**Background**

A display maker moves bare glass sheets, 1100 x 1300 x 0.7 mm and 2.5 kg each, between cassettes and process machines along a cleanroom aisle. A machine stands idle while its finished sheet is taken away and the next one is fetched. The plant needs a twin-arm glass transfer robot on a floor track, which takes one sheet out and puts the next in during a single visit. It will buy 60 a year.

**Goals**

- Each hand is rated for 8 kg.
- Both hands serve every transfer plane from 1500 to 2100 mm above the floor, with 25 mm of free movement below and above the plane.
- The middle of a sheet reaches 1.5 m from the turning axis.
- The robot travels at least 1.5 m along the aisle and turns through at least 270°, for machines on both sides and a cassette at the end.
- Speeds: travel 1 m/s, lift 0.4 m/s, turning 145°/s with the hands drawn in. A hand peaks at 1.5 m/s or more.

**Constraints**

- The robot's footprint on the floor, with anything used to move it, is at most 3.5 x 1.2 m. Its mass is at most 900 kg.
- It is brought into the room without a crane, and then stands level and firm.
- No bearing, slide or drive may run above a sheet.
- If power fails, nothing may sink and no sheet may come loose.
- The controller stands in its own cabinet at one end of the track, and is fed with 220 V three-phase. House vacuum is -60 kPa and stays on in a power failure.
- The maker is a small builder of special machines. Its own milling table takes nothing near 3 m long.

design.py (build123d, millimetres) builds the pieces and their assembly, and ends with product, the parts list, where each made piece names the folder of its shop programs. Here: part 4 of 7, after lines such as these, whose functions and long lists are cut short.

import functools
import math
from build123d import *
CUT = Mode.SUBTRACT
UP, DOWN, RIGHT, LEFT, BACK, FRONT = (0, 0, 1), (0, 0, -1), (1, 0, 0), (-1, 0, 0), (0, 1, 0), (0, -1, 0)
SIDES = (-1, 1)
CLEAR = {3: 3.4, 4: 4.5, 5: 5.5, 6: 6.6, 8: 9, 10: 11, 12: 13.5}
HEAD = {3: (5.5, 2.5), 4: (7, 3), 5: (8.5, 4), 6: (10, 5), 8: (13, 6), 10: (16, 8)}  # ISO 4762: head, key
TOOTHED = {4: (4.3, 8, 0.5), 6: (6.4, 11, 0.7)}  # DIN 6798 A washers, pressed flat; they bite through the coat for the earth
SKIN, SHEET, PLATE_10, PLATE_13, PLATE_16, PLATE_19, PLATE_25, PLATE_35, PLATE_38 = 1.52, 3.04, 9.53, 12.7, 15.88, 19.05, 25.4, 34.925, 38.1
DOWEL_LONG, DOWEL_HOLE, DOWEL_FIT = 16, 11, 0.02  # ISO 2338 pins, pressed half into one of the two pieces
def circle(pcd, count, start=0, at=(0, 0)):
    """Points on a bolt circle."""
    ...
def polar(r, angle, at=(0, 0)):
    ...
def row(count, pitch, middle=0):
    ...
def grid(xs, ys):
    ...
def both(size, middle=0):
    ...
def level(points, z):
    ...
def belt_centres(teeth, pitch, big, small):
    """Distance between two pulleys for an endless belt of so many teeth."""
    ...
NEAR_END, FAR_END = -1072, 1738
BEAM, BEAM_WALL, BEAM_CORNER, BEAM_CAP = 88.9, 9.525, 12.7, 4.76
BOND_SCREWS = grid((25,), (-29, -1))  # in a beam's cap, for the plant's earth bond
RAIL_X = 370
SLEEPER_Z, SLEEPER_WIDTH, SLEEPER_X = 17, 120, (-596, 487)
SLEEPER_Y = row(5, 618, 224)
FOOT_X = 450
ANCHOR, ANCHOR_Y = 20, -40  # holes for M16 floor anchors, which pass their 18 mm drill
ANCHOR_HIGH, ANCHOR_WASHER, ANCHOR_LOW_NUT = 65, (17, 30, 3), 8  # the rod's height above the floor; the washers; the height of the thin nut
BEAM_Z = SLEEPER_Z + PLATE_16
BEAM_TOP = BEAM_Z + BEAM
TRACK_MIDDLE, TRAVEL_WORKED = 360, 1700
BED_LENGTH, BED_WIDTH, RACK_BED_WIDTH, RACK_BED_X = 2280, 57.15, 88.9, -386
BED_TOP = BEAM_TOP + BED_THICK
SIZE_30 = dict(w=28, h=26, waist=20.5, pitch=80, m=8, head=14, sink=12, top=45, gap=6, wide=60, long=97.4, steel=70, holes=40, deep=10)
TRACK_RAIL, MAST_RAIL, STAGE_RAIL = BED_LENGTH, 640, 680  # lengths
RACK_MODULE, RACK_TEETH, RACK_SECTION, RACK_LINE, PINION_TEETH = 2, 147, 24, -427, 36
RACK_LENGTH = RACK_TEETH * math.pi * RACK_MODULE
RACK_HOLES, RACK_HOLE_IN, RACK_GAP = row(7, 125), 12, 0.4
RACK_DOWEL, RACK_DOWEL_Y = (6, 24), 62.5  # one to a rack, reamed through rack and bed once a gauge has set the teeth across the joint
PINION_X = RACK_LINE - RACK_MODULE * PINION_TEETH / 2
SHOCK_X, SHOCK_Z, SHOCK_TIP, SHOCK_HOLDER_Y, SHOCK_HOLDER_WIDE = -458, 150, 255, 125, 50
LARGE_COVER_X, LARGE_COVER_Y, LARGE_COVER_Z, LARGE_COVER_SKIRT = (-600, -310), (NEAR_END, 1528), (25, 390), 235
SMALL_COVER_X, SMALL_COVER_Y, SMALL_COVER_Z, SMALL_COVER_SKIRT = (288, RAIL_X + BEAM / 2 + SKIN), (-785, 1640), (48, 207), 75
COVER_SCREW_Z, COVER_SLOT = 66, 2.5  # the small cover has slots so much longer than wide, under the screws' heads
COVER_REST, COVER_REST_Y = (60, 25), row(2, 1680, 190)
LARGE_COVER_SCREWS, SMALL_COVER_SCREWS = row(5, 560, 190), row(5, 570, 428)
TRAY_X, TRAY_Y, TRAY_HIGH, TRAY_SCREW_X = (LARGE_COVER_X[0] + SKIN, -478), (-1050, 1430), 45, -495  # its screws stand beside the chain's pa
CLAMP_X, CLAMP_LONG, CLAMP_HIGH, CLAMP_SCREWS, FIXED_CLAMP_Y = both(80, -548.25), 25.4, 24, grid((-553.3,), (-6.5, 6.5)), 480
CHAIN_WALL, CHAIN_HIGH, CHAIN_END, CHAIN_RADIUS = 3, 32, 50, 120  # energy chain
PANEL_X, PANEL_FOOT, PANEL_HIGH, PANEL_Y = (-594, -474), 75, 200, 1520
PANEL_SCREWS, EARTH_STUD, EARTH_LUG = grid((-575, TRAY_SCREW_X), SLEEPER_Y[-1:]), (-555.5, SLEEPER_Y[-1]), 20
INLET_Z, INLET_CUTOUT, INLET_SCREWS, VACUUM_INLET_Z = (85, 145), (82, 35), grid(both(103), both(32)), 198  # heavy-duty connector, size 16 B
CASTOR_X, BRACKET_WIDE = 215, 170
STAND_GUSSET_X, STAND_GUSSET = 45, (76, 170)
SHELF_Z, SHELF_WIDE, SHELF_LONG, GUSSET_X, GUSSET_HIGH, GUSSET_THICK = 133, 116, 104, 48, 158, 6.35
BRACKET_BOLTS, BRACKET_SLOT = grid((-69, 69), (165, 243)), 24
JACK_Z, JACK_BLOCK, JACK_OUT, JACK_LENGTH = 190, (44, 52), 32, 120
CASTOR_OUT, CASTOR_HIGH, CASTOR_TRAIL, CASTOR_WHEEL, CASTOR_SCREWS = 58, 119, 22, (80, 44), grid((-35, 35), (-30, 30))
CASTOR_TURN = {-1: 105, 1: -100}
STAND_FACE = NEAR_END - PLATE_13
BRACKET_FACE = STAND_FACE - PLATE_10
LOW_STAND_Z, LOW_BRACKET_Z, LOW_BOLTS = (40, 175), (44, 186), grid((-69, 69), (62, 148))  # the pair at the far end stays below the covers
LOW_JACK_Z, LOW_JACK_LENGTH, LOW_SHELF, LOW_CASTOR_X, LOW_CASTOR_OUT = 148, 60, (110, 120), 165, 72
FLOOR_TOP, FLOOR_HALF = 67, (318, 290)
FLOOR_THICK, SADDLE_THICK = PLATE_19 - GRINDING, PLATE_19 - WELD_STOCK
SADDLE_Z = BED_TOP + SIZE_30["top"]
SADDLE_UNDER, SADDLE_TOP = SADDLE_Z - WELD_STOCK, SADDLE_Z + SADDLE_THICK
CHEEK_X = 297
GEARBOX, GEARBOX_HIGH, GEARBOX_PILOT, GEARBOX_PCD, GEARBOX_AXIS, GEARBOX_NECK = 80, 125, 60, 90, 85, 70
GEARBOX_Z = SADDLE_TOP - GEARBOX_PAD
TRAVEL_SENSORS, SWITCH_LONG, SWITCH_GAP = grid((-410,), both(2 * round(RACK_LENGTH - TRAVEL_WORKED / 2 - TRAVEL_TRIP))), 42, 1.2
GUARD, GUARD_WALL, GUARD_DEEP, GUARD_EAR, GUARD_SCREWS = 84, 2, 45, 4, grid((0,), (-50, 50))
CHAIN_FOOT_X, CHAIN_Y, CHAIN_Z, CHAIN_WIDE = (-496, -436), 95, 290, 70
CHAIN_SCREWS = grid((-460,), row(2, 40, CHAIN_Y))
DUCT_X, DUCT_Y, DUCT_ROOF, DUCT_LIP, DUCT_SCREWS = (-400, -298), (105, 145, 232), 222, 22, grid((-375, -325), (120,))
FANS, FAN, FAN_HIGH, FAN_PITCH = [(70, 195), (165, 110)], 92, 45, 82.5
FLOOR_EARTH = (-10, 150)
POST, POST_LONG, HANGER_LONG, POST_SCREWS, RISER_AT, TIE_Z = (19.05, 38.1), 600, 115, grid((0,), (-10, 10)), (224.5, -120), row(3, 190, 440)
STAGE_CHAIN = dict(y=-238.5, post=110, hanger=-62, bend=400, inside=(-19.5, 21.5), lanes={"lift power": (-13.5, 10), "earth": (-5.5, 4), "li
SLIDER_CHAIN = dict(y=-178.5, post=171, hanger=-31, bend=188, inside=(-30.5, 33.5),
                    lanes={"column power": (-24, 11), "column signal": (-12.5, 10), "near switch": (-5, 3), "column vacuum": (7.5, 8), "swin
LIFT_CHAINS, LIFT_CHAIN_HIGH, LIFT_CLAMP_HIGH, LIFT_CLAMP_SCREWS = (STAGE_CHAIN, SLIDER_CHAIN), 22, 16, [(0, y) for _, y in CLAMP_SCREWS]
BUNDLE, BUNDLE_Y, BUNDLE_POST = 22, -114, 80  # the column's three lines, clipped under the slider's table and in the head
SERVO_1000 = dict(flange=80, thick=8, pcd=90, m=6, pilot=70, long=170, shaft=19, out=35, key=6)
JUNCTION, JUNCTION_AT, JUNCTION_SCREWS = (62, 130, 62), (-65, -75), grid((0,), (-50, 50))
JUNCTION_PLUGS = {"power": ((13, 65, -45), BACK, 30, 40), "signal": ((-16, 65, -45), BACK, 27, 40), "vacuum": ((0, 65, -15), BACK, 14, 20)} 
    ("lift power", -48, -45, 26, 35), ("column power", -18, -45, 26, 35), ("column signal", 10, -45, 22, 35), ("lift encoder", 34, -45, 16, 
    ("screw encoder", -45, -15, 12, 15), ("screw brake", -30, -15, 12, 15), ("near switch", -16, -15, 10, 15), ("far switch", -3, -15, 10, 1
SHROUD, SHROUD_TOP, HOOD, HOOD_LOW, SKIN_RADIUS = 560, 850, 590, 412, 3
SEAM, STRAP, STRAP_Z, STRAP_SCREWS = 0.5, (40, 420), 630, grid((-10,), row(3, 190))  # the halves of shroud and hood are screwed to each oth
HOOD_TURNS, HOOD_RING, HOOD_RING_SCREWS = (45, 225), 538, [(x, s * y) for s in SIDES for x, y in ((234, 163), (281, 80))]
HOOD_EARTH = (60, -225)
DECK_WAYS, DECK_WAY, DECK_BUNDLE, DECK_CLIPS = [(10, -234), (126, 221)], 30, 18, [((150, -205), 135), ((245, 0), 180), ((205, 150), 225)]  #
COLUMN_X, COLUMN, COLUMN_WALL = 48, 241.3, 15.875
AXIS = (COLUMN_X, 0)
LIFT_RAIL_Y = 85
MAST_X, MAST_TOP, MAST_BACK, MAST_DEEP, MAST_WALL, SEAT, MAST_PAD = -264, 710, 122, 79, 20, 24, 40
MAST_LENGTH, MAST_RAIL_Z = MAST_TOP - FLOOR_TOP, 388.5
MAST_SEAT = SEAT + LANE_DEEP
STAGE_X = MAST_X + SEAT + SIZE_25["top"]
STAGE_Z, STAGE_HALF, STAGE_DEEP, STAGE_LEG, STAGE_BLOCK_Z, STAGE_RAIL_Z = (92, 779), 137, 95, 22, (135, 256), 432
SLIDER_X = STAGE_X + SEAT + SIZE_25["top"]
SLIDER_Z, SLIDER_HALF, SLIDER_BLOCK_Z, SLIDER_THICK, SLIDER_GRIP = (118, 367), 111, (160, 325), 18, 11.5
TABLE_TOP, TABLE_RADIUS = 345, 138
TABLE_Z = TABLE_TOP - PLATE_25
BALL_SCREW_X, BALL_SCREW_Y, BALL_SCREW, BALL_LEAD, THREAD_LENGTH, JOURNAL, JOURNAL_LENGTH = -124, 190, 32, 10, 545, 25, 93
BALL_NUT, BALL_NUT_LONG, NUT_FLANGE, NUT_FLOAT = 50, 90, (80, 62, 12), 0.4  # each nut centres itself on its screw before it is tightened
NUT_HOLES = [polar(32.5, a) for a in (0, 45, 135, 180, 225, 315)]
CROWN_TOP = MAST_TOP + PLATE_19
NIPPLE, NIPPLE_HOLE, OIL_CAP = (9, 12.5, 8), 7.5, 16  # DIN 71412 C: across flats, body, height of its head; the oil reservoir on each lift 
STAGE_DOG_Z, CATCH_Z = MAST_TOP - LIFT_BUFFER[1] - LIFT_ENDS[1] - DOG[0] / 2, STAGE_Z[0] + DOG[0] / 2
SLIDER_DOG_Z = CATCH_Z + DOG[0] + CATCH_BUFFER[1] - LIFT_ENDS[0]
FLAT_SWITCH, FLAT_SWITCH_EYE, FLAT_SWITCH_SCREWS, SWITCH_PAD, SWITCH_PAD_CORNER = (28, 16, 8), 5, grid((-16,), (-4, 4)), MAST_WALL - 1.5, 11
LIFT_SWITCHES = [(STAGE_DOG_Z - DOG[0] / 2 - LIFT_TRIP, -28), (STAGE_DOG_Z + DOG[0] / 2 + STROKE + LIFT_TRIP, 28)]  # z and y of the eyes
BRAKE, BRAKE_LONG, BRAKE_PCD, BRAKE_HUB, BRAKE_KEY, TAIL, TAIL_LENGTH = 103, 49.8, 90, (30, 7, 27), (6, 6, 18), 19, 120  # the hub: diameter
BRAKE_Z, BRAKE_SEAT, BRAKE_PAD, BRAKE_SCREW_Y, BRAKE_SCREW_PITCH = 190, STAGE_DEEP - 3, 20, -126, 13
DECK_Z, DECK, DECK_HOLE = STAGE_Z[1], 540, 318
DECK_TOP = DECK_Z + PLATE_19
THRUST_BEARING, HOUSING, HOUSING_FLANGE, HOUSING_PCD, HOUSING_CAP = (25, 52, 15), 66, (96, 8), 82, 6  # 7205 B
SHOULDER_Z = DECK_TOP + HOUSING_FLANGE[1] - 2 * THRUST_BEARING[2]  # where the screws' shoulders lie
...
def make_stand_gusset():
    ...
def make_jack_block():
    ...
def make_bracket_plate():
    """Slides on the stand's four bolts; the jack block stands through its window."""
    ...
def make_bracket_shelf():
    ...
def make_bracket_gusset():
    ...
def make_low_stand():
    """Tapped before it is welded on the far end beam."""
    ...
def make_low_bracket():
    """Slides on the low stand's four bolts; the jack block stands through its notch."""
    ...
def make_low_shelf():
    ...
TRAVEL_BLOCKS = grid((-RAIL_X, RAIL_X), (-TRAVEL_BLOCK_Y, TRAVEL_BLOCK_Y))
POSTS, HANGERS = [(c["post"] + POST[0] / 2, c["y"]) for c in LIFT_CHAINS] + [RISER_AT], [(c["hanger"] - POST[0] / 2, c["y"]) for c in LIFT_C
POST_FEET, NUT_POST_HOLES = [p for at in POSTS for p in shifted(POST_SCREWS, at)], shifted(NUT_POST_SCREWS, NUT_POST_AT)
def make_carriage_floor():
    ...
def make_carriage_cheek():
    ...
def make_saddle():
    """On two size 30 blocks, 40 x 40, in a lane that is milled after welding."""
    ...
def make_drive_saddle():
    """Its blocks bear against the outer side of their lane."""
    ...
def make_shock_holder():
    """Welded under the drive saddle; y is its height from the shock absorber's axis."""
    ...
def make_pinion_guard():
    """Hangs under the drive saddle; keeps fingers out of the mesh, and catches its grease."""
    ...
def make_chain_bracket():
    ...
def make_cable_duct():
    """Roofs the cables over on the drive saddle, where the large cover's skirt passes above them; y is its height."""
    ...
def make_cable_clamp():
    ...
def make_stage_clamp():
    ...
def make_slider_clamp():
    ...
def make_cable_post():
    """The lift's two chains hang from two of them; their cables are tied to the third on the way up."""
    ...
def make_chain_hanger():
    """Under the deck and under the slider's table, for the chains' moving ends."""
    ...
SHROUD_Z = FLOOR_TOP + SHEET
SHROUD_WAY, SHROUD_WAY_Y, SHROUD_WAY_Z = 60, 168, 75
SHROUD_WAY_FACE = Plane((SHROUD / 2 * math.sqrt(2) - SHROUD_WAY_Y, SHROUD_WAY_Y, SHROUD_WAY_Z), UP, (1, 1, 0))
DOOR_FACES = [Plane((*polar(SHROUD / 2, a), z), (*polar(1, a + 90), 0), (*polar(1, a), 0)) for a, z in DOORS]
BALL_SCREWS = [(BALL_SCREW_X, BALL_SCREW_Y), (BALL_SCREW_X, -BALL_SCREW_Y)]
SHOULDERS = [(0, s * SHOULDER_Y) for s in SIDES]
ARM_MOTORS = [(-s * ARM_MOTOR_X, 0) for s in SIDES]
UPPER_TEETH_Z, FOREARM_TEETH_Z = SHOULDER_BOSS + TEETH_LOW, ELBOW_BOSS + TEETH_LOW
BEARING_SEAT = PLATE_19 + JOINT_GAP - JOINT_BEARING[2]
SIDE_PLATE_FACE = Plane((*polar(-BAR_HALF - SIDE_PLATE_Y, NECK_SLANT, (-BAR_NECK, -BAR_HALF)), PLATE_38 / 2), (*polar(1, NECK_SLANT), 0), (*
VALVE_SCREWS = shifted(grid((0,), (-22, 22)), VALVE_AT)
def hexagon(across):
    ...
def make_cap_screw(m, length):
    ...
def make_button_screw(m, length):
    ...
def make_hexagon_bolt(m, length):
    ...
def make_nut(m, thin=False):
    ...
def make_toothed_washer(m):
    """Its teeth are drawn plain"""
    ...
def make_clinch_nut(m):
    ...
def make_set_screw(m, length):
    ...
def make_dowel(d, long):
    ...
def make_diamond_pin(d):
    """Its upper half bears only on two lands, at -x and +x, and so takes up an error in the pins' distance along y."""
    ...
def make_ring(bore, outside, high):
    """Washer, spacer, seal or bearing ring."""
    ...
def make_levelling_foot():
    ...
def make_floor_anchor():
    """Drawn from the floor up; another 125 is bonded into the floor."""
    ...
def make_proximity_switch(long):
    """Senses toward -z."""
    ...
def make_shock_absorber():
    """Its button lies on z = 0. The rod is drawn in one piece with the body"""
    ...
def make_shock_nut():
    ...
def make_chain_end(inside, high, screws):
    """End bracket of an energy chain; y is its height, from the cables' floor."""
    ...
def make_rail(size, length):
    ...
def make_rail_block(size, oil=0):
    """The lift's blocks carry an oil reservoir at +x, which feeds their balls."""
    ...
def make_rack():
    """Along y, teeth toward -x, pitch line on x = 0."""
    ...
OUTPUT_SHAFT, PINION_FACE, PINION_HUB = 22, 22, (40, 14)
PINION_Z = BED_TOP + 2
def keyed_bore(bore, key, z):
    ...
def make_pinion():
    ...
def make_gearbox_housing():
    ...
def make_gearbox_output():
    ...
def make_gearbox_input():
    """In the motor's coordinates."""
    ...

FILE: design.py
def make_servo_case(servo):
    """Flange on z = 0; the power and encoder sockets stand on its +x side."""
    side, long = servo["flange"], servo["long"]
    corner = side - math.sqrt(2) * (servo["pcd"] / 2 - HEAD[servo["m"]][0] / 2 - 2)
    h, c = side / 2, side / 2 - corner
    with BuildPart() as case:
        slab(rectangle(both(side), both(side), 4), (-servo["thick"], 0))
        disc(servo["pilot"], (0, 3))
        slab(outline([(h, -c), (h, c), (c, h), (-c, h), (-h, c), (-h, -c), (-c, -h), (c, -h)]), (28 - long, -servo["thick"]))
        disc(0.8 * side, (-long, 28 - long))  # encoder
        block((0, h + 14), (-11, 11), (32 - long, 62 - long))
        block((0, h + 2), (-8, 8), (4 - long, 24 - long))
        disc(CLEAR[servo["m"]], (-servo["thick"], 0), flange_holes(servo), CUT)
        disc(servo["shaft"] + 0.1, (-20, 3), mode=CUT)
        disc(0.5 * side + 1, (64.9 - long, -19.9), mode=CUT)
    return case.part


def make_servo_shaft(servo):
    with BuildPart() as shaft:
        disc(servo["shaft"], (-20, servo["out"]))
        disc(0.5 * servo["flange"], (65 - servo["long"], -20))  # rotor
        block((0, servo["shaft"] / 2 + 0.4 * servo["key"]), both(servo["key"]), (8, servo["out"] - 2))
    return shaft.part


MOTOR_HUB = 8
BELT_ON_MOTOR = MOTOR_HUB + PULLEY_WIDE / 2


def flanged_wheel(teeth, z, both_flanges=True):
    tips, a, b = tip_diameter(teeth, 5), z + PULLEY_FLANGE, z + PULLEY_WIDE - PULLEY_FLANGE
    top = [(tips + 5, b), (tips + 5, z + PULLEY_WIDE), (0, z + PULLEY_WIDE)] if both_flanges else [(0, b)]
    turned([(0, z), (tips + 5, z), (tips + 5, a), (tips, a), (tips, b), *top])
    grooves(teeth, 5, (a, b))


def make_motor_pulley(teeth, servo, both_flanges=True):
    with BuildPart() as pulley:
        flanged_wheel(teeth, MOTOR_HUB, both_flanges)
        disc(servo["shaft"] + 14, (0, MOTOR_HUB))
        keyed_bore(servo["shaft"], servo["key"], (0, 30))
        drill(5, [(0, 0, MOTOR_HUB / 2)], BACK, 20)
    return pulley.part


def make_screw_pulley(teeth, both_flanges=True):
    """The coupling belt slides down onto the second screw's pulley, which has no upper flange."""
    with BuildPart() as pulley:
        flanged_wheel(teeth, 0, both_flanges)
        disc(JOURNAL + 15, (0, PULLEY_WIDE))
        keyed_bore(JOURNAL, SCREW_KEY[0], (0, PULLEY_WIDE))
    return pulley.part


BELT_SECTION = {5: (0.56, 1.1, 2), 8: (0.68, 1.55, 3.2)}  # from the cords to the land and to the back; height of a tooth


def make_belt(wheels, pitch, wide):
    """Round the wheels' pitch circles. The teeth that lie in the pulleys' grooves are left out"""
    land, back, deep = BELT_SECTION[pitch]
    inner = [(x, y, r - land) for x, y, r in wheels]
    with BuildSketch() as band:
        add(wrapped(wheels, back))
        points = []
        for a, b in zip(inner, inner[1:] + inner[:1]):
            start, end = map(Vector, tangent(a, b))
            along, free = (end - start).normalized(), (end - start).length - 6 * pitch
            inward = Vector(-along.Y, along.X)
            teeth = [(start + end) / 2 + along * (s + u * pitch) + inward * v for s in row(int(free // pitch), pitch) for u, v in ((-0.33, 0), (-0.17, deep), (0.17, deep), (0.33, 0))]
            points.append([start, *teeth, end])
        with BuildLine():
            for run, following in zip(points, points[1:] + points[:1]):
                Polyline(run)
                TangentArc(run[-1], following[0], tangent=run[-1] - run[-2])
        make_face(mode=CUT)
    with BuildPart() as belt:
        slab(band.sketch, both(wide))
    return belt.part


def make_two_pulley_belt(big, small, teeth):
    return make_belt([(0, 0, pitch_radius(big, 5)), (belt_centres(teeth, 5, big, small), 0, pitch_radius(small, 5))], 5, 15)


def make_idler_belt(teeth, centres, idler, at, pitch, wide):
    return make_belt([(0, 0, pitch_radius(teeth[0], pitch)), (centres, 0, pitch_radius(teeth[1], pitch)), (*at, -idler["roller"] / 2 - BELT_SECTION[pitch][1])], pitch, wide)


def make_idler(idler):
    """A key turns its eccentric hub, and its screw clamps that. The roller runs on ball bearings; drawn in one piece with the hub"""
    with BuildPart() as roller:
        disc(idler["roller"], both(IDLER_HIGH - 2))
        disc(idler["hub"], both(IDLER_HIGH))
        disc(8.4, both(IDLER_HIGH), [(-idler["eccentric"], 0)], CUT)
        slab(Pos(idler["hub"] / 2 - 8, 0) * hexagon(5), (IDLER_HIGH / 2 - 6, IDLER_HIGH / 2), CUT)
    return roller.part


def make_cable_tie():
    """Round the cable post and the lift's lines on its -x side."""
    x, y = POST[0] / 2, POST[1] / 2
    bundle = [(x, -y), (x, y), (-x - 22, y, 8), (-x - 22, -y, 8)]
    with BuildPart() as tie:
        slab(offset(outline(bundle), 1.3), both(4.8))
        slab(outline(bundle), both(4.8), CUT)
        block((x + 0.5, x + 5.6), both(8), both(7.9))
    return tie.part


SCREW_KEY_Z, BRAKE_KEY_Z = row(2, PULLEY_WIDE, SCREW_PULLEY_Z + PULLEY_WIDE - SHOULDER_Z), [BRAKE_Z - k * BRAKE_LONG - (BRAKE_HUB[1] + BRAKE_HUB[2]) / 2 for k in (0, 1)]
KEY_FLOOR, BRAKE_KEY_FLOOR = JOURNAL / 2 - 4, TAIL / 2 - 3.5


def make_ball_screw(braked):
    """The second one ends in a journal for its brakes. The ball track is drawn plain"""
    tip = -THREAD_LENGTH - TAIL_LENGTH
    end = [(0, tip), (TAIL - 2, tip), (TAIL, tip + 1), (TAIL, -THREAD_LENGTH)] if braked else [(0, -THREAD_LENGTH)]
    with BuildPart() as screw:
        turned([*end, (BALL_SCREW - 3, -THREAD_LENGTH), (BALL_SCREW, 1.5 - THREAD_LENGTH), (BALL_SCREW, 0), (JOURNAL, 0), (JOURNAL, JOURNAL_LENGTH - 1), (JOURNAL - 2, JOURNAL_LENGTH), (0, JOURNAL_LENGTH)])
        for (wide, high, long), floor, heights in [(SCREW_KEY, KEY_FLOOR, SCREW_KEY_Z)] + [(BRAKE_KEY, BRAKE_KEY_FLOOR, [z - SHOULDER_Z for z in BRAKE_KEY_Z])] * braked:
            extrude(Plane.YZ.offset(floor) * slot(grid((0,), heights), long - wide, wide, 90), high, mode=CUT)
    return screw.part


OIL_HOLE = [(0, NUT_FLANGE[1] / 2, NUT_FLANGE[2] / 2)]


def make_ball_nut():
    with BuildPart() as nut:
        disc(NUT_FLANGE[0], (0, NUT_FLANGE[2]))
        block(both(NUT_FLANGE[0]), both(NUT_FLANGE[1]), (0, NUT_FLANGE[2]), Mode.INTERSECT)
        disc(BALL_NUT, (NUT_FLANGE[2] - BALL_NUT_LONG, 0))
        disc(BALL_SCREW + 0.2, (-BALL_NUT_LONG, NUT_FLANGE[2]), mode=CUT)
        disc(CLEAR[8], (0, NUT_FLANGE[2]), NUT_HOLES, CUT)
        drill(6, OIL_HOLE, FRONT, NIPPLE_HOLE)
        drill(3, OIL_HOLE, FRONT, NUT_FLANGE[1] / 2)
    return nut.part


def make_reducer_housing(u):
    top, room, hole, pilot = u["face"] - 3, u["out"] + 0.2, u["shaft"] + 0.2, u["body"] - 0.04
    with BuildPart() as case:
        turned([(hole, -u["depth"]), (pilot - 1.6, -u["depth"]), (pilot, 0.8 - u["depth"]), (pilot, 0), (u["flange"], 0), (u["flange"], u["thick"]), (u["body"], u["thick"]), (u["body"], top), (room, top), (room, 2), (hole, 2)])
        disc(CLEAR[u["m"]], (0, u["thick"]), circle(u["pcd"], 12), CUT)
    return case.part


def make_reducer_output(u):
    with BuildPart() as output:
        turned([(u["shaft"] + 0.2, 2.1), (u["out"], 2.1), (u["out"], u["face"] - 0.5), (u["out"] - 1, u["face"]), (u["shaft"] + 0.2, u["face"])])
        drill(u["m"], level(circle(u["out_pcd"], 12), u["face"]), DOWN, u["m"] + 6)
    return output.part


def make_reducer_input(u):
    collar = -u["depth"] - 0.2
    with BuildPart() as shaft:
        turned([(u["bore"], -u["below"]), (u["end"] - 1, -u["below"]), (u["end"], 0.5 - u["below"]), (u["end"], collar), (u["shaft"], collar), (u["shaft"], u["face"] - 1), (u["bore"], u["face"] - 1)])
        drill(u["end_m"], level(circle(u["end_pcd"], 6), -u["below"]), UP, u["below"] - u["depth"] - 1)
    return shaft.part


def roller_track(d):
    return [(d, JOINT_BEARING[2] / 2 - 4), (d + 8, JOINT_BEARING[2] / 2), (d, JOINT_BEARING[2] / 2 + 4)]


def make_joint_outer_ring():
    _, outside, high = JOINT_BEARING
    d = BEARING_TRACK + 0.15
    with BuildPart() as ring:
        turned([(d, 0), *roller_track(d), (d, high), (outside, high), (outside, 0.7), (outside - 1.4, 0)])
        counterbore(5, level(circle(BEARING_PCD[1], 8, 22.5), high), DOWN, high, 5.4)
    return ring.part


def make_joint_inner_ring():
    bore, _, high = JOINT_BEARING
    with BuildPart() as ring:
        turned([(bore + 1.4, 0), (BEARING_TRACK, 0), *roller_track(BEARING_TRACK), (BEARING_TRACK, high), (bore, high), (bore, 0.7)])
        disc(5, (0, high), circle(BEARING_PCD[0], 8, 22.5), CUT)
    return ring.part


AXLE = (CASTOR_TRAIL, CASTOR_WHEEL[0] / 2 - CASTOR_HIGH)


def make_castor_plate():
    with BuildPart() as plate:
        slab(rectangle(both(90), both(80), 8), (-5, 0))
        turned([(0, -5), (58, -5), (58, -11), (16, -11), (16, -22.2), (26, -22.2), (26, -25), (0, -25)])
        disc(CLEAR[8], (-5, 0), CASTOR_SCREWS, CUT)
    return plate.part


def make_castor_fork():
    (x, z), inner = AXLE, CASTOR_WHEEL[1] / 2 + 2
    with BuildPart() as fork:
        disc(72, (-22, -11.1))
        for y in (-inner, inner + 4):
            extrude(outline([(-22, -20), (22, -20), (x + 15, z - 12, 12), (x - 13, z - 12, 10)], plane=Plane.XZ.offset(-y)), 4, dir=FRONT)
        rod(10, [(x, -inner - 8, z)], BACK, 2 * inner + 16)
        for s in SIDES:
            rod(17, [(x, s * (inner + 4), z)], (0, s, 0), 5)
        disc(16.2, (-22, -11), mode=CUT)
    return fork.part


def make_castor_wheel():
    d, half = CASTOR_WHEEL[0], CASTOR_WHEEL[1] / 2
    with BuildPart() as wheel:
        side = [(5.05, half + 1.8), (12, half + 1.8), (12, half - 4), (d / 2 - 12, half - 4), (d / 2 - 12, half), (d / 2, half, 7)]
        revolve(outline(side + [(p[0], -p[1], *p[2:]) for p in side[::-1]], plane=Plane.XZ), Axis.Z)
    return wheel.part


def make_fan():
    """Its rotor is drawn in one piece with the frame"""
    with BuildPart() as fan:
        slab(rectangle(both(FAN), both(FAN), 5), (0, FAN_HIGH))
        disc(FAN - 6, (7, FAN_HIGH), mode=CUT)  # the filter mat lies below
        disc(36, (7, FAN_HIGH - 1))
        with PolarLocations(28, 7):
            with Locations(Location((0, 0, FAN_HIGH - 14), (35, 0, 0))):
                Box(24, 22, 1.5)
        disc(CLEAR[4], (0, FAN_HIGH), grid(both(FAN_PITCH), both(FAN_PITCH)), CUT)
    return fan.part


def socket_box(size, plugs):
    """A distributor below z = 0; each keyed socket is drawn with its plug in it."""
    slab(rectangle(both(size[0]), both(size[1]), 3), (-size[2], 0))
    for at, way, d, long in plugs.values():
        rod(d, [at], way, 0.6 * long)
        rod(0.8 * d, [at], way, long)


def make_base_distributor():
    with BuildPart() as box:
        socket_box(JUNCTION, JUNCTION_PLUGS)
        disc(CLEAR[4], (-JUNCTION[2], 0), JUNCTION_SCREWS, CUT)
    return box.part


STRIP_HOLES = [(HEAD_BOX[0] / 2, y, z) for y, z in CLIP_STRIP_SCREWS]


def make_head_distributor():
    with BuildPart() as box:
        socket_box(HEAD_BOX, HEAD_PLUGS)
        drill(4, level(HEAD_BOX_SCREWS, 0), DOWN, 12)
        drill(4, STRIP_HOLES, LEFT, 12)
    return box.part


def make_inlet():
    with BuildPart() as inlet:
        slab(rectangle(both(113), both(43.4), 4), (0, 4))
        slab(rectangle(both(93), both(42), 5), (0, 28))
        block(both(INLET_CUTOUT[0] - 2), both(INLET_CUTOUT[1] - 2), (-16, 0))
        slab(rectangle(both(86), both(35), 3), (12, 28), CUT)
        disc(3, (12, 24), grid(row(8, 8), row(3, 9)))
        disc(CLEAR[4], (0, 4), INLET_SCREWS, CUT)
    return inlet.part


def make_bulkhead(m, across, long, through):
    """A push-in union or a sensor socket, screwed into a wall from +z."""
    with BuildPart() as fitting:
        disc(m, (-long, 7))
        slab(hexagon(across), (0, 3))
        disc(8, (-long if through else 0, 7), mode=CUT)
    return fitting.part


def make_earth_lug():
    """Ring terminal for M6; its barrel points along x."""
    with BuildPart() as lug:
        disc(12, (0, 1))
        block((0, EARTH_LUG), both(5), (0, 1))
        rod(5.6, [(EARTH_LUG, 0, 3)], LEFT, 10)
        disc(6.4, (0, 1), mode=CUT)
    return lug.part


def make_grommet():
    with BuildPart() as grommet:
        turned([(SHROUD_WAY - 8, -SKIN - 2.5), (SHROUD_WAY + 6, -SKIN - 2.5), (SHROUD_WAY + 6, -SKIN), (SHROUD_WAY, -SKIN), (SHROUD_WAY, 0), (SHROUD_WAY + 6, 0), (SHROUD_WAY + 6, 2.5), (SHROUD_WAY - 8, 2.5)])
    return grommet.part


def sunk_screws(points, high):
    disc(CLEAR[3], (0, high), points, CUT)
    disc(6.5, (12, high), points, CUT)


def tine_outline(x, inset=0, tip=0):
    side = [(x, TINE_WIDE / 2 - inset, 4 * bool(tip)), (TINE_ROOT_X[1], TINE_WIDE / 2 - inset, 0), (TINE_X[1] - 5 * inset, TINE_TIP / 2 - inset, tip)]
    return outline([(x, -y, r) for x, y, r in side] + side[::-1])


def make_tine():
    """A hollow carbon tine, as the laminator sells it for this sheet: 230 GPa along it, with a stepped root. A bore in its rib leads the vacuum to the pads' M5 inserts."""
    with BuildPart() as tine:
        slab(tine_outline(TINE_X[0], tip=12), (0, TINE_DEEP))
        slab(rectangle(TINE_ROOT_X, both(TINE_WIDE), 4), (-TINE_STEP, 0))
        rib = rectangle(TINE_X, both(TINE_RIB))
        slab(tine_outline(TINE_SOLID, TINE_SKIN) - rib, (TINE_SKIN, TINE_DEEP - TINE_SKIN), CUT)
        slab(rectangle((TINE_SOLID, TINE_ROOT_X[1] - 20), both(TINE_WIDE - 2 * TINE_SKIN)) - rib, (TINE_SKIN - TINE_STEP, TINE_SKIN), CUT)
        drill(TINE_BORE, [(TINE_PORT - 3, 0, TINE_DEEP / 2)], RIGHT, PAD_X[-1] - TINE_PORT + 6)
        drill(5, level(grid([TINE_PORT, *PAD_X], (0,)), TINE_DEEP), DOWN, TINE_DEEP / 2 - 0.5)
        counterbore(5, level(TINE_SCREWS, -TINE_STEP), UP, TINE_STEP + TINE_DEEP, 5.5)
    return tine.part


def make_vacuum_switch():
    """Its display looks out through the crossbar's back."""
    high = PLATE_38 - BAR_FLOOR - 0.3
    with BuildPart() as switch:
        block((0, METER[0]), both(METER[1]), (0, high))
        block((0, 1), both(METER[1] - 10), (12, high - 5), CUT)
        drill(5, [(0, y, 6) for y in row(3, 10)], RIGHT, 1)
        sunk_screws(grid((17,), (-15, 15)), high)
    return switch.part


def make_valve():
    with BuildPart() as valve:
        slab(rectangle(both(VALVE[0]), both(VALVE[1]), 2), (0, VALVE[2]))
        sunk_screws(shifted(VALVE_SCREWS, (-VALVE_AT[0], -VALVE_AT[1])), VALVE[2])
    return valve.part


def make_sheet_sensor():
    """Its eye looks up at the sheet."""
    wide, high = SENSOR_SECTION
    with BuildPart() as sensor:
        block(SENSOR_X, both(wide), (0, high))
        disc(8, (high - 1, high), [(SENSOR_EYE, 0)], CUT)
        disc(CLEAR[3], (0, high), SENSOR_HOLES, CUT)
        disc(6, (high - 3, high), SENSOR_HOLES, CUT)
    return sensor.part


def make_pad():
    with BuildPart() as pad:
        turned([(2.5, -5), (5, -5), (5, 0), (20, 0), (24, 2.5), (21, 2.5), (18, 1.2), (2.5, 1.2)])
    return pad.part


def make_tine_fitting():
    with BuildPart() as fitting:
        disc(5, (-5, 0))
        slab(hexagon(10), (0, 12))
        disc(2.5, (-5, 8), mode=CUT)
        for way in (LEFT, FRONT):
            drill(4, [(0, 0, 7)], way, 7)
    return fitting.part


# ======== Where things stand
def facing(y, x=0, z=0):
    """For a plate or section that stands across the track, with its z toward the near end."""
    return Plane((x, y, z), RIGHT, FRONT).location


def upright(x, z, y=0):
    """For what runs up the column, with its z toward +x."""
    return Plane((x, y, z), UP, RIGHT).location


def spot(at, z, angle=0):
    return Location((*at, z), (0, 0, angle))


def on(places, points, way=DOWN):
    """Screws at points that are given in each of the places."""
    return [place * p for place in places for p in toward(points, way)]


def down(points, z):
    return toward(level(points, z), DOWN)


def up(points, z):
    return toward(level(points, z), UP)


def set_screw_on(places, z, shaft, length):
    return on(places, [(0, shaft / 2 + length, z)], FRONT)


RAILS = [spot((s * RAIL_X, TRACK_MIDDLE), BED_TOP, 90) for s in SIDES]
RACKS = [spot((RACK_LINE, TRACK_MIDDLE + s * RACK_LENGTH / 2), BED_TOP) for s in SIDES]
STOPS = [facing(TRACK_MIDDLE + s * STOP_Y, -RAIL_X - BEAM / 2) for s in SIDES]
COVER_RESTS = [Pos(-RAIL_X, LARGE_COVER_Y[0], BEAM_TOP)] + [Plane((TRAY_X[0], y, BEAM_Z + TRAY_HIGH), BACK, RIGHT).location for y in COVER_REST_Y]
LARGE_COVER_HOLES = toward([(LARGE_COVER_X[0], y, COVER_SCREW_Z) for y in LARGE_COVER_SCREWS], RIGHT)
FEET = grid((-FOOT_X, FOOT_X), SLEEPER_Y)
ANCHORS = shifted(FEET, (0, ANCHOR_Y))
INLETS = [Plane((PANEL_MIDDLE, PANEL_Y, z), LEFT, BACK).location for z in INLET_Z]
CLAMPS = [facing(FIXED_CLAMP_Y, z=BEAM_Z + SHEET + CHAIN_WALL), facing(CHAIN_Y, z=CHAIN_Z + CHAIN_WALL)]
BEAM_CAPS = [facing(y, s * RAIL_X, BEAM_Z + BEAM / 2) for y in (NEAR_END + BEAM_CAP, FAR_END) for s in SIDES]
LOW_STANDS = [spot((s * LOW_CASTOR_X, FAR_END), 0, 180) for s in SIDES]
LOW_SHELVES = [stand * Pos(0, -PLATE_16 - PLATE_10, SHELF_Z) for stand in LOW_STANDS]
CASTORS = [spot((s * CASTOR_X, BRACKET_FACE - CASTOR_OUT), SHELF_Z) for s in SIDES] + [shelf * Pos(0, -LOW_CASTOR_OUT) for shelf in LOW_SHELVES]
FORKS = [place * Rot(0, 0, a) for place, a in zip(CASTORS, [CASTOR_TURN[s] for s in SIDES] + [-90, -90])]
WHEELS = [fork * Location((AXLE[0], 0, AXLE[1]), (90, 0, 0)) for fork in FORKS]
BRACKETS = [facing(BRACKET_FACE, s * CASTOR_X) for s in SIDES]
BRACKET_BOLT_AT = on(BRACKETS, level(BRACKET_BOLTS, 0)) + on([stand * facing(-PLATE_16 - PLATE_10) for stand in LOW_STANDS], level(LOW_BOLTS, 0))
JACK_BLOCKS = [Pos(s * CASTOR_X, STAND_FACE, JACK_Z) for s in SIDES] + [stand * Pos(0, -PLATE_16, LOW_JACK_Z) for stand in LOW_STANDS]
JACKS, LOW_JACKS = grid((-CASTOR_X, CASTOR_X), (STAND_FACE - JACK_OUT,)), grid((-LOW_CASTOR_X, LOW_CASTOR_X), (FAR_END + PLATE_16 + JACK_OUT,))

SHOCKS = [Plane((SHOCK_X, s * SHOCK_TIP, SHOCK_Z), RIGHT, (0, s, 0)).location for s in SIDES]
SHOCK_NUTS = [Plane((SHOCK_X, s * SHOCK_HOLDER_Y + k * PLATE_16 / 2, SHOCK_Z), RIGHT, (0, k, 0)).location for k in SIDES for s in SIDES]
GEARBOX_AT = spot((PINION_X, 0), GEARBOX_Z)
PINION_TURN = math.degrees(TRACK_MIDDLE % (math.pi * RACK_MODULE) / (RACK_MODULE * PINION_TEETH / 2))
PINION_AT = spot((PINION_X, 0), PINION_Z, PINION_TURN)
TRAVEL_MOTOR = Plane((PINION_X, -GEARBOX_NECK, GEARBOX_Z + GEARBOX_AXIS), UP, BACK).location
GUARD_AT = spot((PINION_X, 0), SADDLE_UNDER)
TRAVEL_SWITCH_Z = BED_TOP + RACK_SECTION + SWITCH_GAP
LIFT_SWITCH_AT = [Plane((MAST_X + SWITCH_PAD, y, z), UP, RIGHT).location for z, y in LIFT_SWITCHES]
DOGS = [Plane((STAGE_X, 0, STAGE_DOG_Z), UP, LEFT).location, upright(STAGE_X + SEAT, CATCH_Z), Plane((SLIDER_X, 0, SLIDER_DOG_Z), UP, LEFT).location]
BRAKE_AT = spot(BALL_SCREWS[1], BRAKE_Z)
BRAKES = [BRAKE_AT * Pos(0, 0, -k * BRAKE_LONG) for k in (0, 1)]
MAST_RAILS = [upright(MAST_X + MAST_SEAT, MAST_RAIL_Z, s * LIFT_RAIL_Y) for s in SIDES]
STAGE_RAILS = [upright(STAGE_X + SEAT, STAGE_RAIL_Z, s * LIFT_RAIL_Y) for s in SIDES]
STAGE_BLOCKS = [upright(MAST_X + MAST_SEAT, z, s * LIFT_RAIL_Y) * Rot(0, 0, 180 * k) for s in SIDES for k, z in enumerate(STAGE_BLOCK_Z)]
SLIDER_BLOCKS = [upright(STAGE_X + SEAT, z, s * LIFT_RAIL_Y) * Rot(0, 0, 180 * k) for s in SIDES for k, z in enumerate(SLIDER_BLOCK_Z)]
NUTS = [spot(at, z, a) for at, z, a in zip(BALL_SCREWS, (CROWN_TOP, TABLE_TOP), (0, 180))]
NIPPLES = [nut * Plane(OIL_HOLE[0], RIGHT, BACK).location for nut in NUTS]
THRUST_BEARINGS = [spot(at, SHOULDER_Z + k * THRUST_BEARING[2]) for k in (0, 1) for at in BALL_SCREWS]

LIFT_MOTOR = spot(LIFT_MOTOR_AT, DECK_Z)
LIFT_MOTOR_PULLEY = spot(LIFT_MOTOR_AT, SCREW_PULLEY_Z - MOTOR_HUB)
COUPLING_AT = spot(BALL_SCREWS[1], COUPLING_Z, 90)
SHROUD_HALVES, HOOD_HALVES = [spot((0, 0), SHROUD_Z, s * 90) for s in SIDES], [spot((0, 0), HOOD_LOW, a) for a in HOOD_TURNS]
STRAPS = [half * Plane((0, SKIN - across / 2, STRAP_Z - low), RIGHT, BACK).location for halves, across, low in ((SHROUD_HALVES, SHROUD, SHROUD_Z), (HOOD_HALVES, HOOD, HOOD_LOW)) for half in halves]
DOOR_AT = [SHROUD_HALVES[1] * face.location for face in DOOR_FACES]
GROMMET = SHROUD_HALVES[1] * SHROUD_WAY_FACE.location
HANGER_Z = (DECK_Z, TABLE_Z)
STAGE_ENDS, SLIDER_ENDS = ([Plane((c["post"] - CHAIN_WALL, c["y"], FLOOR_TOP + POST_LONG - CHAIN_END / 2), BACK, UP).location,
                            Plane((c["hanger"] + CHAIN_WALL, c["y"], z - HANGER_LONG + CHAIN_END / 2), BACK, DOWN).location] for c, z in zip(LIFT_CHAINS, HANGER_Z))
DECK_CLIP_AT = [spot(at, DECK_TOP, a) for at, a in DECK_CLIPS]
EARTHS = [spot(EARTH_STUD, BEAM_Z + SHEET), spot(FLOOR_EARTH, FLOOR_TOP, 180), Location((*HOOD_EARTH, HOOD_TOP), (0, 180, 0))]
LUGS = [place * Pos(0, 0, TOOTHED[6][2]) for place in EARTHS]

SWING_REDUCER, SWING_STOP_AT, SWING_DOG_AT = spot(AXIS, TABLE_TOP), spot(AXIS, TABLE_TOP, 180), spot(AXIS, TURNTABLE_Z - 2)
SWING_BELT_Z = TABLE_TOP - CYCLOID["below"] - 8.5
SWING_MOTOR = spot(SWING_MOTOR_AT, SWING_PLATE_Z, 180)
SWING_MOTOR_PULLEY = spot(SWING_MOTOR_AT, SWING_BELT_Z - BELT_ON_MOTOR, 180)
SWING_SWITCH_Z = TURNTABLE_Z - 2 - SHEET - SWITCH_GAP
HEAD_BOX_AT, BASE_BOX_AT = spot(AXIS, MOTOR_DECK_Z), spot(JUNCTION_AT, FLOOR_TOP + JUNCTION[2])
CLIP_STRIP_AT = HEAD_BOX_AT * Plane((HEAD_BOX[0] / 2, 0, 0), BACK, RIGHT).location
BUNDLE_CLIPS = [Location((COLUMN_X, BUNDLE_Y, TABLE_Z - BUNDLE_POST), (180, 0, 0)), CLIP_STRIP_AT * Location((0, HEAD_CLIP_Z, 0), (180, 0, 0))]
SHOULDER_AT, ARM_MOTOR_AT = shifted(SHOULDERS, AXIS), shifted(ARM_MOTORS, AXIS)
REACH_BELT_Z = HEAD_TOP - WAVE["below"] - 8.5
ARM_SERVOS = [spot(at, MOTOR_DECK_Z, -s * 90) for at, s in zip(ARM_MOTOR_AT, SIDES)]
ARM_SERVO_PULLEYS = [spot(at, REACH_BELT_Z - BELT_ON_MOTOR, -s * 90) for at, s in zip(ARM_MOTOR_AT, SIDES)]
SHOULDER_REDUCERS = [spot(at, HEAD_TOP) for at in SHOULDER_AT]

ARM_ANGLES = [s * 90 - POSE for s in SIDES]
ELBOW_AT = [polar(LINK, a, at) for a, at in zip(ARM_ANGLES, SHOULDER_AT)]
WRIST_AT = [polar(LINK, -a, at) for a, at in zip(ARM_ANGLES, ELBOW_AT)]
UPPER_ARMS = [spot(at, UPPER_ARM_Z, a) for a, at in zip(ARM_ANGLES, SHOULDER_AT)]
FOREARMS = [spot(at, FOREARM_Z, -a) for a, at in zip(ARM_ANGLES, ELBOW_AT)]
WRISTS = [spot(at, HAND_Z) for at in WRIST_AT]
UPPER_LIDS, FOREARM_LIDS = [p * Pos(0, 0, UPPER_TUB) for p in UPPER_ARMS], [p * Pos(0, 0, FOREARM_TUB) for p in FOREARMS]
SHAFTS = [spot(at, MOTOR_DECK_Z) for at in SHOULDER_AT] + [p * Pos(LINK, 0, 0) for p in UPPER_ARMS]
OUTER_RINGS = [p * Pos(LINK, 0, BEARING_SEAT) for p in UPPER_LIDS + FOREARM_LIDS]
INNER_RINGS = [p * Pos(0, 0, -JOINT_BEARING[2]) for p in FOREARMS + WRISTS]
ELBOW_BELTS, WRIST_BELTS = [p * Pos(0, 0, UPPER_TEETH_Z + TEETH_WIDE / 2) for p in UPPER_ARMS], [p * spot((LINK, 0), FOREARM_TEETH_Z + TEETH_WIDE / 2, 180) for p in FOREARMS]
IDLERS = [p * spot(at, 0, 180) for belts, at in zip((ELBOW_BELTS, WRIST_BELTS), IDLER_AT) for p in belts]
IDLER_SCREW = [(-ARM_IDLER["eccentric"], 0)]
RIMS = list(zip(UPPER_LIDS + FOREARM_LIDS, [SHOULDER_RADIUS] * 2 + [JOINT_RADIUS] * 2))
FLOOR_CLIPS = [p * spot((x, y), LINK_FLOOR) for links, y in zip((UPPER_ARMS, FOREARMS), CLIP_Y) for p in links for x in CLIP_X]
FOOT_AT = spot((WRIST_AT[0][0], 0), HAND_Z)
BARS = [spot((at[0], 0), z) for at, z in zip(WRIST_AT, (UPPER_BAR_Z, LOWER_BAR_Z))]
WEB_PLATES = [FOOT_AT * facing(WEB_Y, WEB_PLATE_AT[0], PLATE_38 + WEB_PLATE_AT[1]), BARS[0] * SIDE_PLATE_FACE.location]
BAR_FRONTS = [bar * Pos(front - BAR_X[1], 0) for bar, front in zip(BARS, BAR_FRONT)]
TINES = [bar * Pos(0, s * TINE_Y, TINE_TOP - TINE_DEEP) for bar in BARS for s in SIDES]
SENSORS = [bar * Pos(0, y, SHEET) for bar in BAR_FRONTS for y in SENSOR_Y]

COUNT, BOUGHT = {}, {}


def copies(name, shape, places):
    COUNT[name] = len(places)
    return [place * shape for place in places]


def screws(name, m, length, places, make=make_cap_screw):
    standard = {make_cap_screw: "ISO4762", make_button_screw: "ISO7380", make_hexagon_bolt: "ISO4017", make_set_screw: "ISO4026"}[make]
    BOUGHT[name] = {"bought": f"{standard} M{m}x{length}"}
    return copies(name, make(m, length), places)


def dowels(name, d, places, long=DOWEL_LONG):
    BOUGHT[name] = {"bought": f"ISO2338 {d}x{long}"}
    return copies(name, make_dowel(d, long), [place * Pos(0, 0, -long / 2) for place in places])


def diamond_pins(name, d, places):
    BOUGHT[name] = {"bought": f"diamond locating pin {d} m6 x {DOWEL_LONG}, hardened and ground", "material": "bearing steel", "finish": "ground steel", "grams": {4: 1.3, 6: 2.9}[d]}
    return copies(name, make_diamond_pin(d), [place * Pos(0, 0, -DOWEL_LONG / 2) for place in places])


def clinch_nuts(name, m, places):
    BOUGHT[name] = {"bought": f"CLINCH M{m}"}
    return copies(name, make_clinch_nut(m), places)


def each(*names):
    return [f"{name}-{k + 1}" for name in names for k in range(COUNT[name])]


def share(k, *names, of=2):
    """The k-th of equal shares of the copies."""
    return [copy for name in names for copy in each(name)[k * COUNT[name] // of:(k + 1) * COUNT[name] // of]]


def world(place, point):
    return tuple(round(v, 2) for v in (place * Pos(point)).position)


def pointing(place, way):
    return tuple(round(v, 4) for v in (place * Pos(way)).position - place.position)


if __name__ == "__main__":
    assembly = Compound(children=[
        # Track
        *copies("Sleeper", make_sleeper(), [Pos(0, y, SLEEPER_Z) for y in SLEEPER_Y]),  # Sleeper
        *copies("Track beam", make_track_beam(), [facing(BEAM_MIDDLE, s * RAIL_X, BEAM_Z + BEAM / 2) for s in SIDES]),  # Track beam
        *copies("End beam", make_end_beam(), [Plane((0, y - s * BEAM / 2, BEAM_Z + BEAM / 2), (0, -s, 0), (-s, 0, 0)).location for s, y in zip(SIDES, (NEAR_END, FAR_END))]),  # End beam
        *copies("Beam cap", make_beam_cap(), BEAM_CAPS),  # Beam cap
        *screws("Bond screw", 8, 10, on(BEAM_CAPS[1:2], level(BOND_SCREWS, BEAM_CAP)), make_hexagon_bolt),  # Bond screw
        Pos(RACK_BED_X, TRACK_MIDDLE, BEAM_TOP) * make_rack_bed(),  # Rack bed-1
        Pos(RAIL_X, TRACK_MIDDLE, BEAM_TOP) * make_rail_bed(),  # Rail bed-1
        *copies("Stop block", make_stop_block(), STOPS),  # Stop block
        *copies("Levelling foot", make_levelling_foot(), down(FEET, 0)),  # Levelling foot
        *copies("Foot nut", make_nut(16), down(FEET, BEAM_Z)),  # Foot nut
        *copies("Floor anchor", make_floor_anchor(), down(ANCHORS, 0)),  # Floor anchor
        *copies("Anchor washer", make_ring(*ANCHOR_WASHER), down(ANCHORS, BEAM_Z) + down(ANCHORS, SLEEPER_Z - ANCHOR_WASHER[2])),  # Anchor washer
        *copies("Anchor nut", make_nut(16), down(ANCHORS, BEAM_Z + ANCHOR_WASHER[2])),  # Anchor nut
        *copies("Lower anchor nut", make_nut(16, True), down(ANCHORS, SLEEPER_Z - ANCHOR_WASHER[2] - ANCHOR_LOW_NUT)),  # Lower anchor nut
        *copies("Track rail", make_rail(SIZE_30, TRACK_RAIL), RAILS),  # Track rail
        *screws("Track rail screw", 8, 25, on(RAILS, level(grid(rail_holes(SIZE_30, TRACK_RAIL), (0,)), SIZE_30["h"] - SIZE_30["sink"]))),  # Track rail screw
        *copies("Rack", make_rack(), RACKS),  # Rack
        *screws("Rack screw", 6, 25, on(RACKS, level(grid((RACK_HOLE_IN,), RACK_HOLES), RACK_SECTION - 7))),  # Rack screw
        *dowels("Rack dowel", RACK_DOWEL[0], on(RACKS, [(RACK_HOLE_IN, RACK_DOWEL_Y, 0)]), RACK_DOWEL[1]),  # Rack dowel
        facing(TRAY_Y[1]) * make_cable_tray(),  # Cable tray-1
        *clinch_nuts("Cover nut", 5, on(LARGE_COVER_HOLES, [(0, 0, -SKIN - SHEET)], UP)),  # Cover nut
        Plane((PANEL_X[0], PANEL_Y, BEAM_Z), BACK, RIGHT).location * make_connector_panel(),  # Connector panel-1
        *clinch_nuts("Inlet nut", 4, on(INLETS, level(INLET_SCREWS, -SHEET), UP)),  # Inlet nut
        *screws("Tray screw", 6, 12, down(grid((TRAY_SCREW_X,), SLEEPER_Y[:-1]) + PANEL_SCREWS, BEAM_Z + SHEET), make_button_screw),  # Tray screw
        *copies("Earth washer", make_toothed_washer(6), EARTHS),  # Earth washer
        *copies("Earth lug", make_earth_lug(), LUGS),  # Earth lug
        *screws("Earth screw", 6, 20, on(LUGS[:2], [(0, 0, 1)])),  # Earth screw
        INLETS[0] * make_inlet(),  # Power inlet-1
        INLETS[1] * make_inlet(),  # Signal inlet-1
        *screws("Inlet screw", 4, 10, on(INLETS, level(INLET_SCREWS, 4))),  # Inlet screw
        toward([(PANEL_MIDDLE, PANEL_Y, VACUUM_INLET_Z)], FRONT)[0] * make_bulkhead(16, 19, 16, True),  # Vacuum inlet-1
        *copies("Union nut", make_nut(16, True), toward([(PANEL_MIDDLE, PANEL_Y - SHEET, VACUUM_INLET_Z)], BACK)),  # Union nut
        *copies("Chain end", make_chain_end(CLAMP_X, CHAIN_HIGH, CLAMP_SCREWS), CLAMPS),  # Chain end
        *copies("Cable clamp", make_cable_clamp(), CLAMPS),  # Cable clamp
        *screws("Clamp screw", 4, 35, on(CLAMPS, [(x, CLAMP_HIGH, y) for x, y in CLAMP_SCREWS], FRONT)),  # Clamp screw
        *clinch_nuts("Clamp nut", 4, on(CLAMPS, [(x, -CHAIN_WALL - SHEET, y) for x, y in CLAMP_SCREWS], BACK)),  # Clamp nut
        facing(LARGE_COVER_Y[1]) * make_large_cover(),  # Large cover-1
        facing(LARGE_COVER_Y[0]) * make_large_near_cap(),  # Large near cap-1
        *copies("Cover rest", make_cover_rest(), COVER_RESTS),  # Cover rest
        facing(LARGE_COVER_Y[1] + SKIN) * make_large_far_cap(),  # Large far cap-1
        facing(SMALL_COVER_Y[1]) * make_small_cover(),  # Small cover-1
        *copies("Small cap", make_small_cap(), [facing(SMALL_COVER_Y[0]), facing(SMALL_COVER_Y[1] + SKIN)]),  # Small cap
        *copies("Cover washer", make_ring(5.3, 10, 1), LARGE_COVER_HOLES),  # Cover washer
        *screws("Cover screw", 5, 8, on(LARGE_COVER_HOLES, [(0, 0, 1)]) + toward([(SMALL_COVER_X[1], y, COVER_SCREW_Z) for y in SMALL_COVER_SCREWS], LEFT), make_button_screw),  # Cover screw
        # Castor brackets
        *copies("Stand plate", make_stand_plate(), [facing(NEAR_END, s * CASTOR_X) for s in SIDES]),  # Stand plate
        *copies("Stand gusset", make_stand_gusset(), [Plane((s * CASTOR_X + k * STAND_GUSSET_X, NEAR_END, BEAM_TOP), BACK, RIGHT).location for s in SIDES for k in SIDES]),  # Stand gusset
        *copies("Jack block", make_jack_block(), JACK_BLOCKS),  # Jack block
        *copies("Bracket plate", make_bracket_plate(), [facing(STAND_FACE, s * CASTOR_X) for s in SIDES]),  # Bracket plate
        *copies("Bracket shelf", make_bracket_shelf(), [Pos(s * CASTOR_X, BRACKET_FACE, SHELF_Z) for s in SIDES]),  # Bracket shelf
        *copies("Bracket gusset", make_bracket_gusset(), [Plane((s * CASTOR_X + k * GUSSET_X, BRACKET_FACE, SHELF_Z + PLATE_13), FRONT, LEFT).location for s in SIDES for k in SIDES]),  # Bracket gusset
        *copies("Low stand", make_low_stand(), [stand * facing(0) for stand in LOW_STANDS]),  # Low stand
        *copies("Low bracket", make_low_bracket(), [stand * facing(-PLATE_16) for stand in LOW_STANDS]),  # Low bracket
        *copies("Low shelf", make_low_shelf(), LOW_SHELVES),  # Low shelf
        *copies("Bracket washer", make_ring(13, 24, 2.5), BRACKET_BOLT_AT),  # Bracket washer
        *screws("Bracket bolt", 12, 25, on(BRACKET_BOLT_AT, [(0, 0, 2.5)]), make_hexagon_bolt),  # Bracket bolt
        *screws("Jack screw", 16, JACK_LENGTH, down(JACKS, SHELF_Z + PLATE_13 + JACK_LENGTH), make_hexagon_bolt),  # Jack screw
        *screws("Low jack screw", 16, LOW_JACK_LENGTH, down(LOW_JACKS, SHELF_Z + PLATE_13 + LOW_JACK_LENGTH), make_hexagon_bolt),  # Low jack screw
        *copies("Jack nut", make_nut(16), on(JACK_BLOCKS, [(0, -JACK_OUT, PLATE_19)])),  # Jack nut
        *copies("Castor plate", make_castor_plate(), CASTORS),  # Castor plate
        *copies("Castor fork", make_castor_fork(), FORKS),  # Castor fork
        *copies("Castor wheel", make_castor_wheel(), WHEELS),  # Castor wheel
        *screws("Castor screw", 8, 16, on(CASTORS, level(CASTOR_SCREWS, -5), UP), make_hexagon_bolt),  # Castor screw
        # Carriage and travel drive
        *copies("Track block", make_rail_block(SIZE_30), [spot(at, BED_TOP, 90) for at in TRAVEL_BLOCKS]),  # Track block
        Pos(0, 0, FLOOR_TOP - FLOOR_THICK) * make_carriage_floor(),  # Carriage floor-1
        *copies("Carriage cheek", make_carriage_cheek(), [Plane((s * CHEEK_X, 0, FLOOR_TOP), (0, s, 0), (s, 0, 0)).location for s in SIDES]),  # Carriage cheek
        Pos(0, 0, SADDLE_Z) * make_drive_saddle(),  # Drive saddle-1
        Pos(0, 0, SADDLE_Z) * make_saddle(),  # Saddle-1
        *screws("Saddle screw", 8, 25, down(block_holes(SIZE_30, TRAVEL_BLOCKS), SADDLE_TOP)),  # Saddle screw
        *copies("Shock holder", make_shock_holder(), [facing(s * SHOCK_HOLDER_Y + PLATE_16 / 2, SHOCK_X, SHOCK_Z) for s in SIDES]),  # Shock holder
        *copies("Shock absorber", make_shock_absorber(), SHOCKS),  # Shock absorber
        *copies("Shock nut", make_shock_nut(), SHOCK_NUTS),  # Shock nut
        GEARBOX_AT * make_gearbox_housing(),  # Gearbox housing-1
        GEARBOX_AT * Rot(0, 0, PINION_TURN) * make_gearbox_output(),  # Gearbox output-1
        TRAVEL_MOTOR * make_gearbox_input(),  # Gearbox input-1
        *screws("Gearbox screw", 6, 20, on([GEARBOX_AT], level(circle(GEARBOX_PCD, 4, 45), 10))),  # Gearbox screw
        PINION_AT * make_pinion(),  # Pinion-1
        *screws("Pinion set screw", 6, 8, set_screw_on([PINION_AT], PINION_FACE + PINION_HUB[1] / 2, OUTPUT_SHAFT, 8), make_set_screw),  # Pinion set screw
        GUARD_AT * make_pinion_guard(),  # Pinion guard-1
        *screws("Guard screw", 4, 12, on([GUARD_AT], level(GUARD_SCREWS, -GUARD_EAR), UP)),  # Guard screw
        TRAVEL_MOTOR * make_servo_case(SERVO_1000),  # Travel motor-1
        TRAVEL_MOTOR * make_servo_shaft(SERVO_1000),  # Travel motor shaft-1
        *screws("Travel motor screw", 6, 20, on([TRAVEL_MOTOR], level(flange_holes(SERVO_1000), -SERVO_1000["thick"]), UP)),  # Travel motor screw
        *copies("Travel limit switch", make_proximity_switch(SWITCH_LONG), down(TRAVEL_SENSORS, TRAVEL_SWITCH_Z)),  # Travel limit switch
        *copies("Travel switch nut", make_nut(8, True), down(TRAVEL_SENSORS, SADDLE_TOP)),  # Travel switch nut
        facing(CHAIN_Y + CHAIN_WIDE / 2) * make_chain_bracket(),  # Chain bracket-1
        *screws("Chain bracket screw", 6, 12, down(CHAIN_SCREWS, SADDLE_TOP + SHEET)),  # Chain bracket screw
        Plane((DUCT_X[0], 0, 0), BACK, RIGHT).location * make_cable_duct(),  # Cable duct-1
        *screws("Duct screw", 5, 10, down(DUCT_SCREWS, SADDLE_TOP + SKIN), make_button_screw),  # Duct screw
        BASE_BOX_AT * make_base_distributor(),  # Base distributor-1
        *screws("Base distributor screw", 4, 70, on([BASE_BOX_AT], level(JUNCTION_SCREWS, 0))),  # Base distributor screw
        *copies("Cable post", make_cable_post(), [spot(at, FLOOR_TOP) for at in POSTS]),  # Cable post
        *screws("Cable post screw", 8, 35, up(POST_FEET, FLOOR_TOP - FLOOR_THICK)),  # Cable post screw
        *copies("Cable tie", make_cable_tie(), [spot(RISER_AT, z) for z in TIE_Z]),  # Cable tie
        *copies("Chain hanger", make_chain_hanger(), [Location((*at, z), (180, 0, 0)) for at, z in zip(HANGERS, HANGER_Z)]),  # Chain hanger
        *screws("Hanger screw", 8, 35, [p for at, z in zip(HANGERS, HANGER_Z) for p in down(shifted(POST_SCREWS, at), z + PLATE_19)]),  # Hanger screw
        *copies("Stage chain end", make_chain_end(STAGE_CHAIN["inside"], LIFT_CHAIN_HIGH, LIFT_CLAMP_SCREWS), STAGE_ENDS),  # Stage chain end
        *copies("Slider chain end", make_chain_end(SLIDER_CHAIN["inside"], LIFT_CHAIN_HIGH, LIFT_CLAMP_SCREWS), SLIDER_ENDS),  # Slider chain end
        *copies("Stage clamp", make_stage_clamp(), STAGE_ENDS),  # Stage clamp
        *copies("Slider clamp", make_slider_clamp(), SLIDER_ENDS),  # Slider clamp
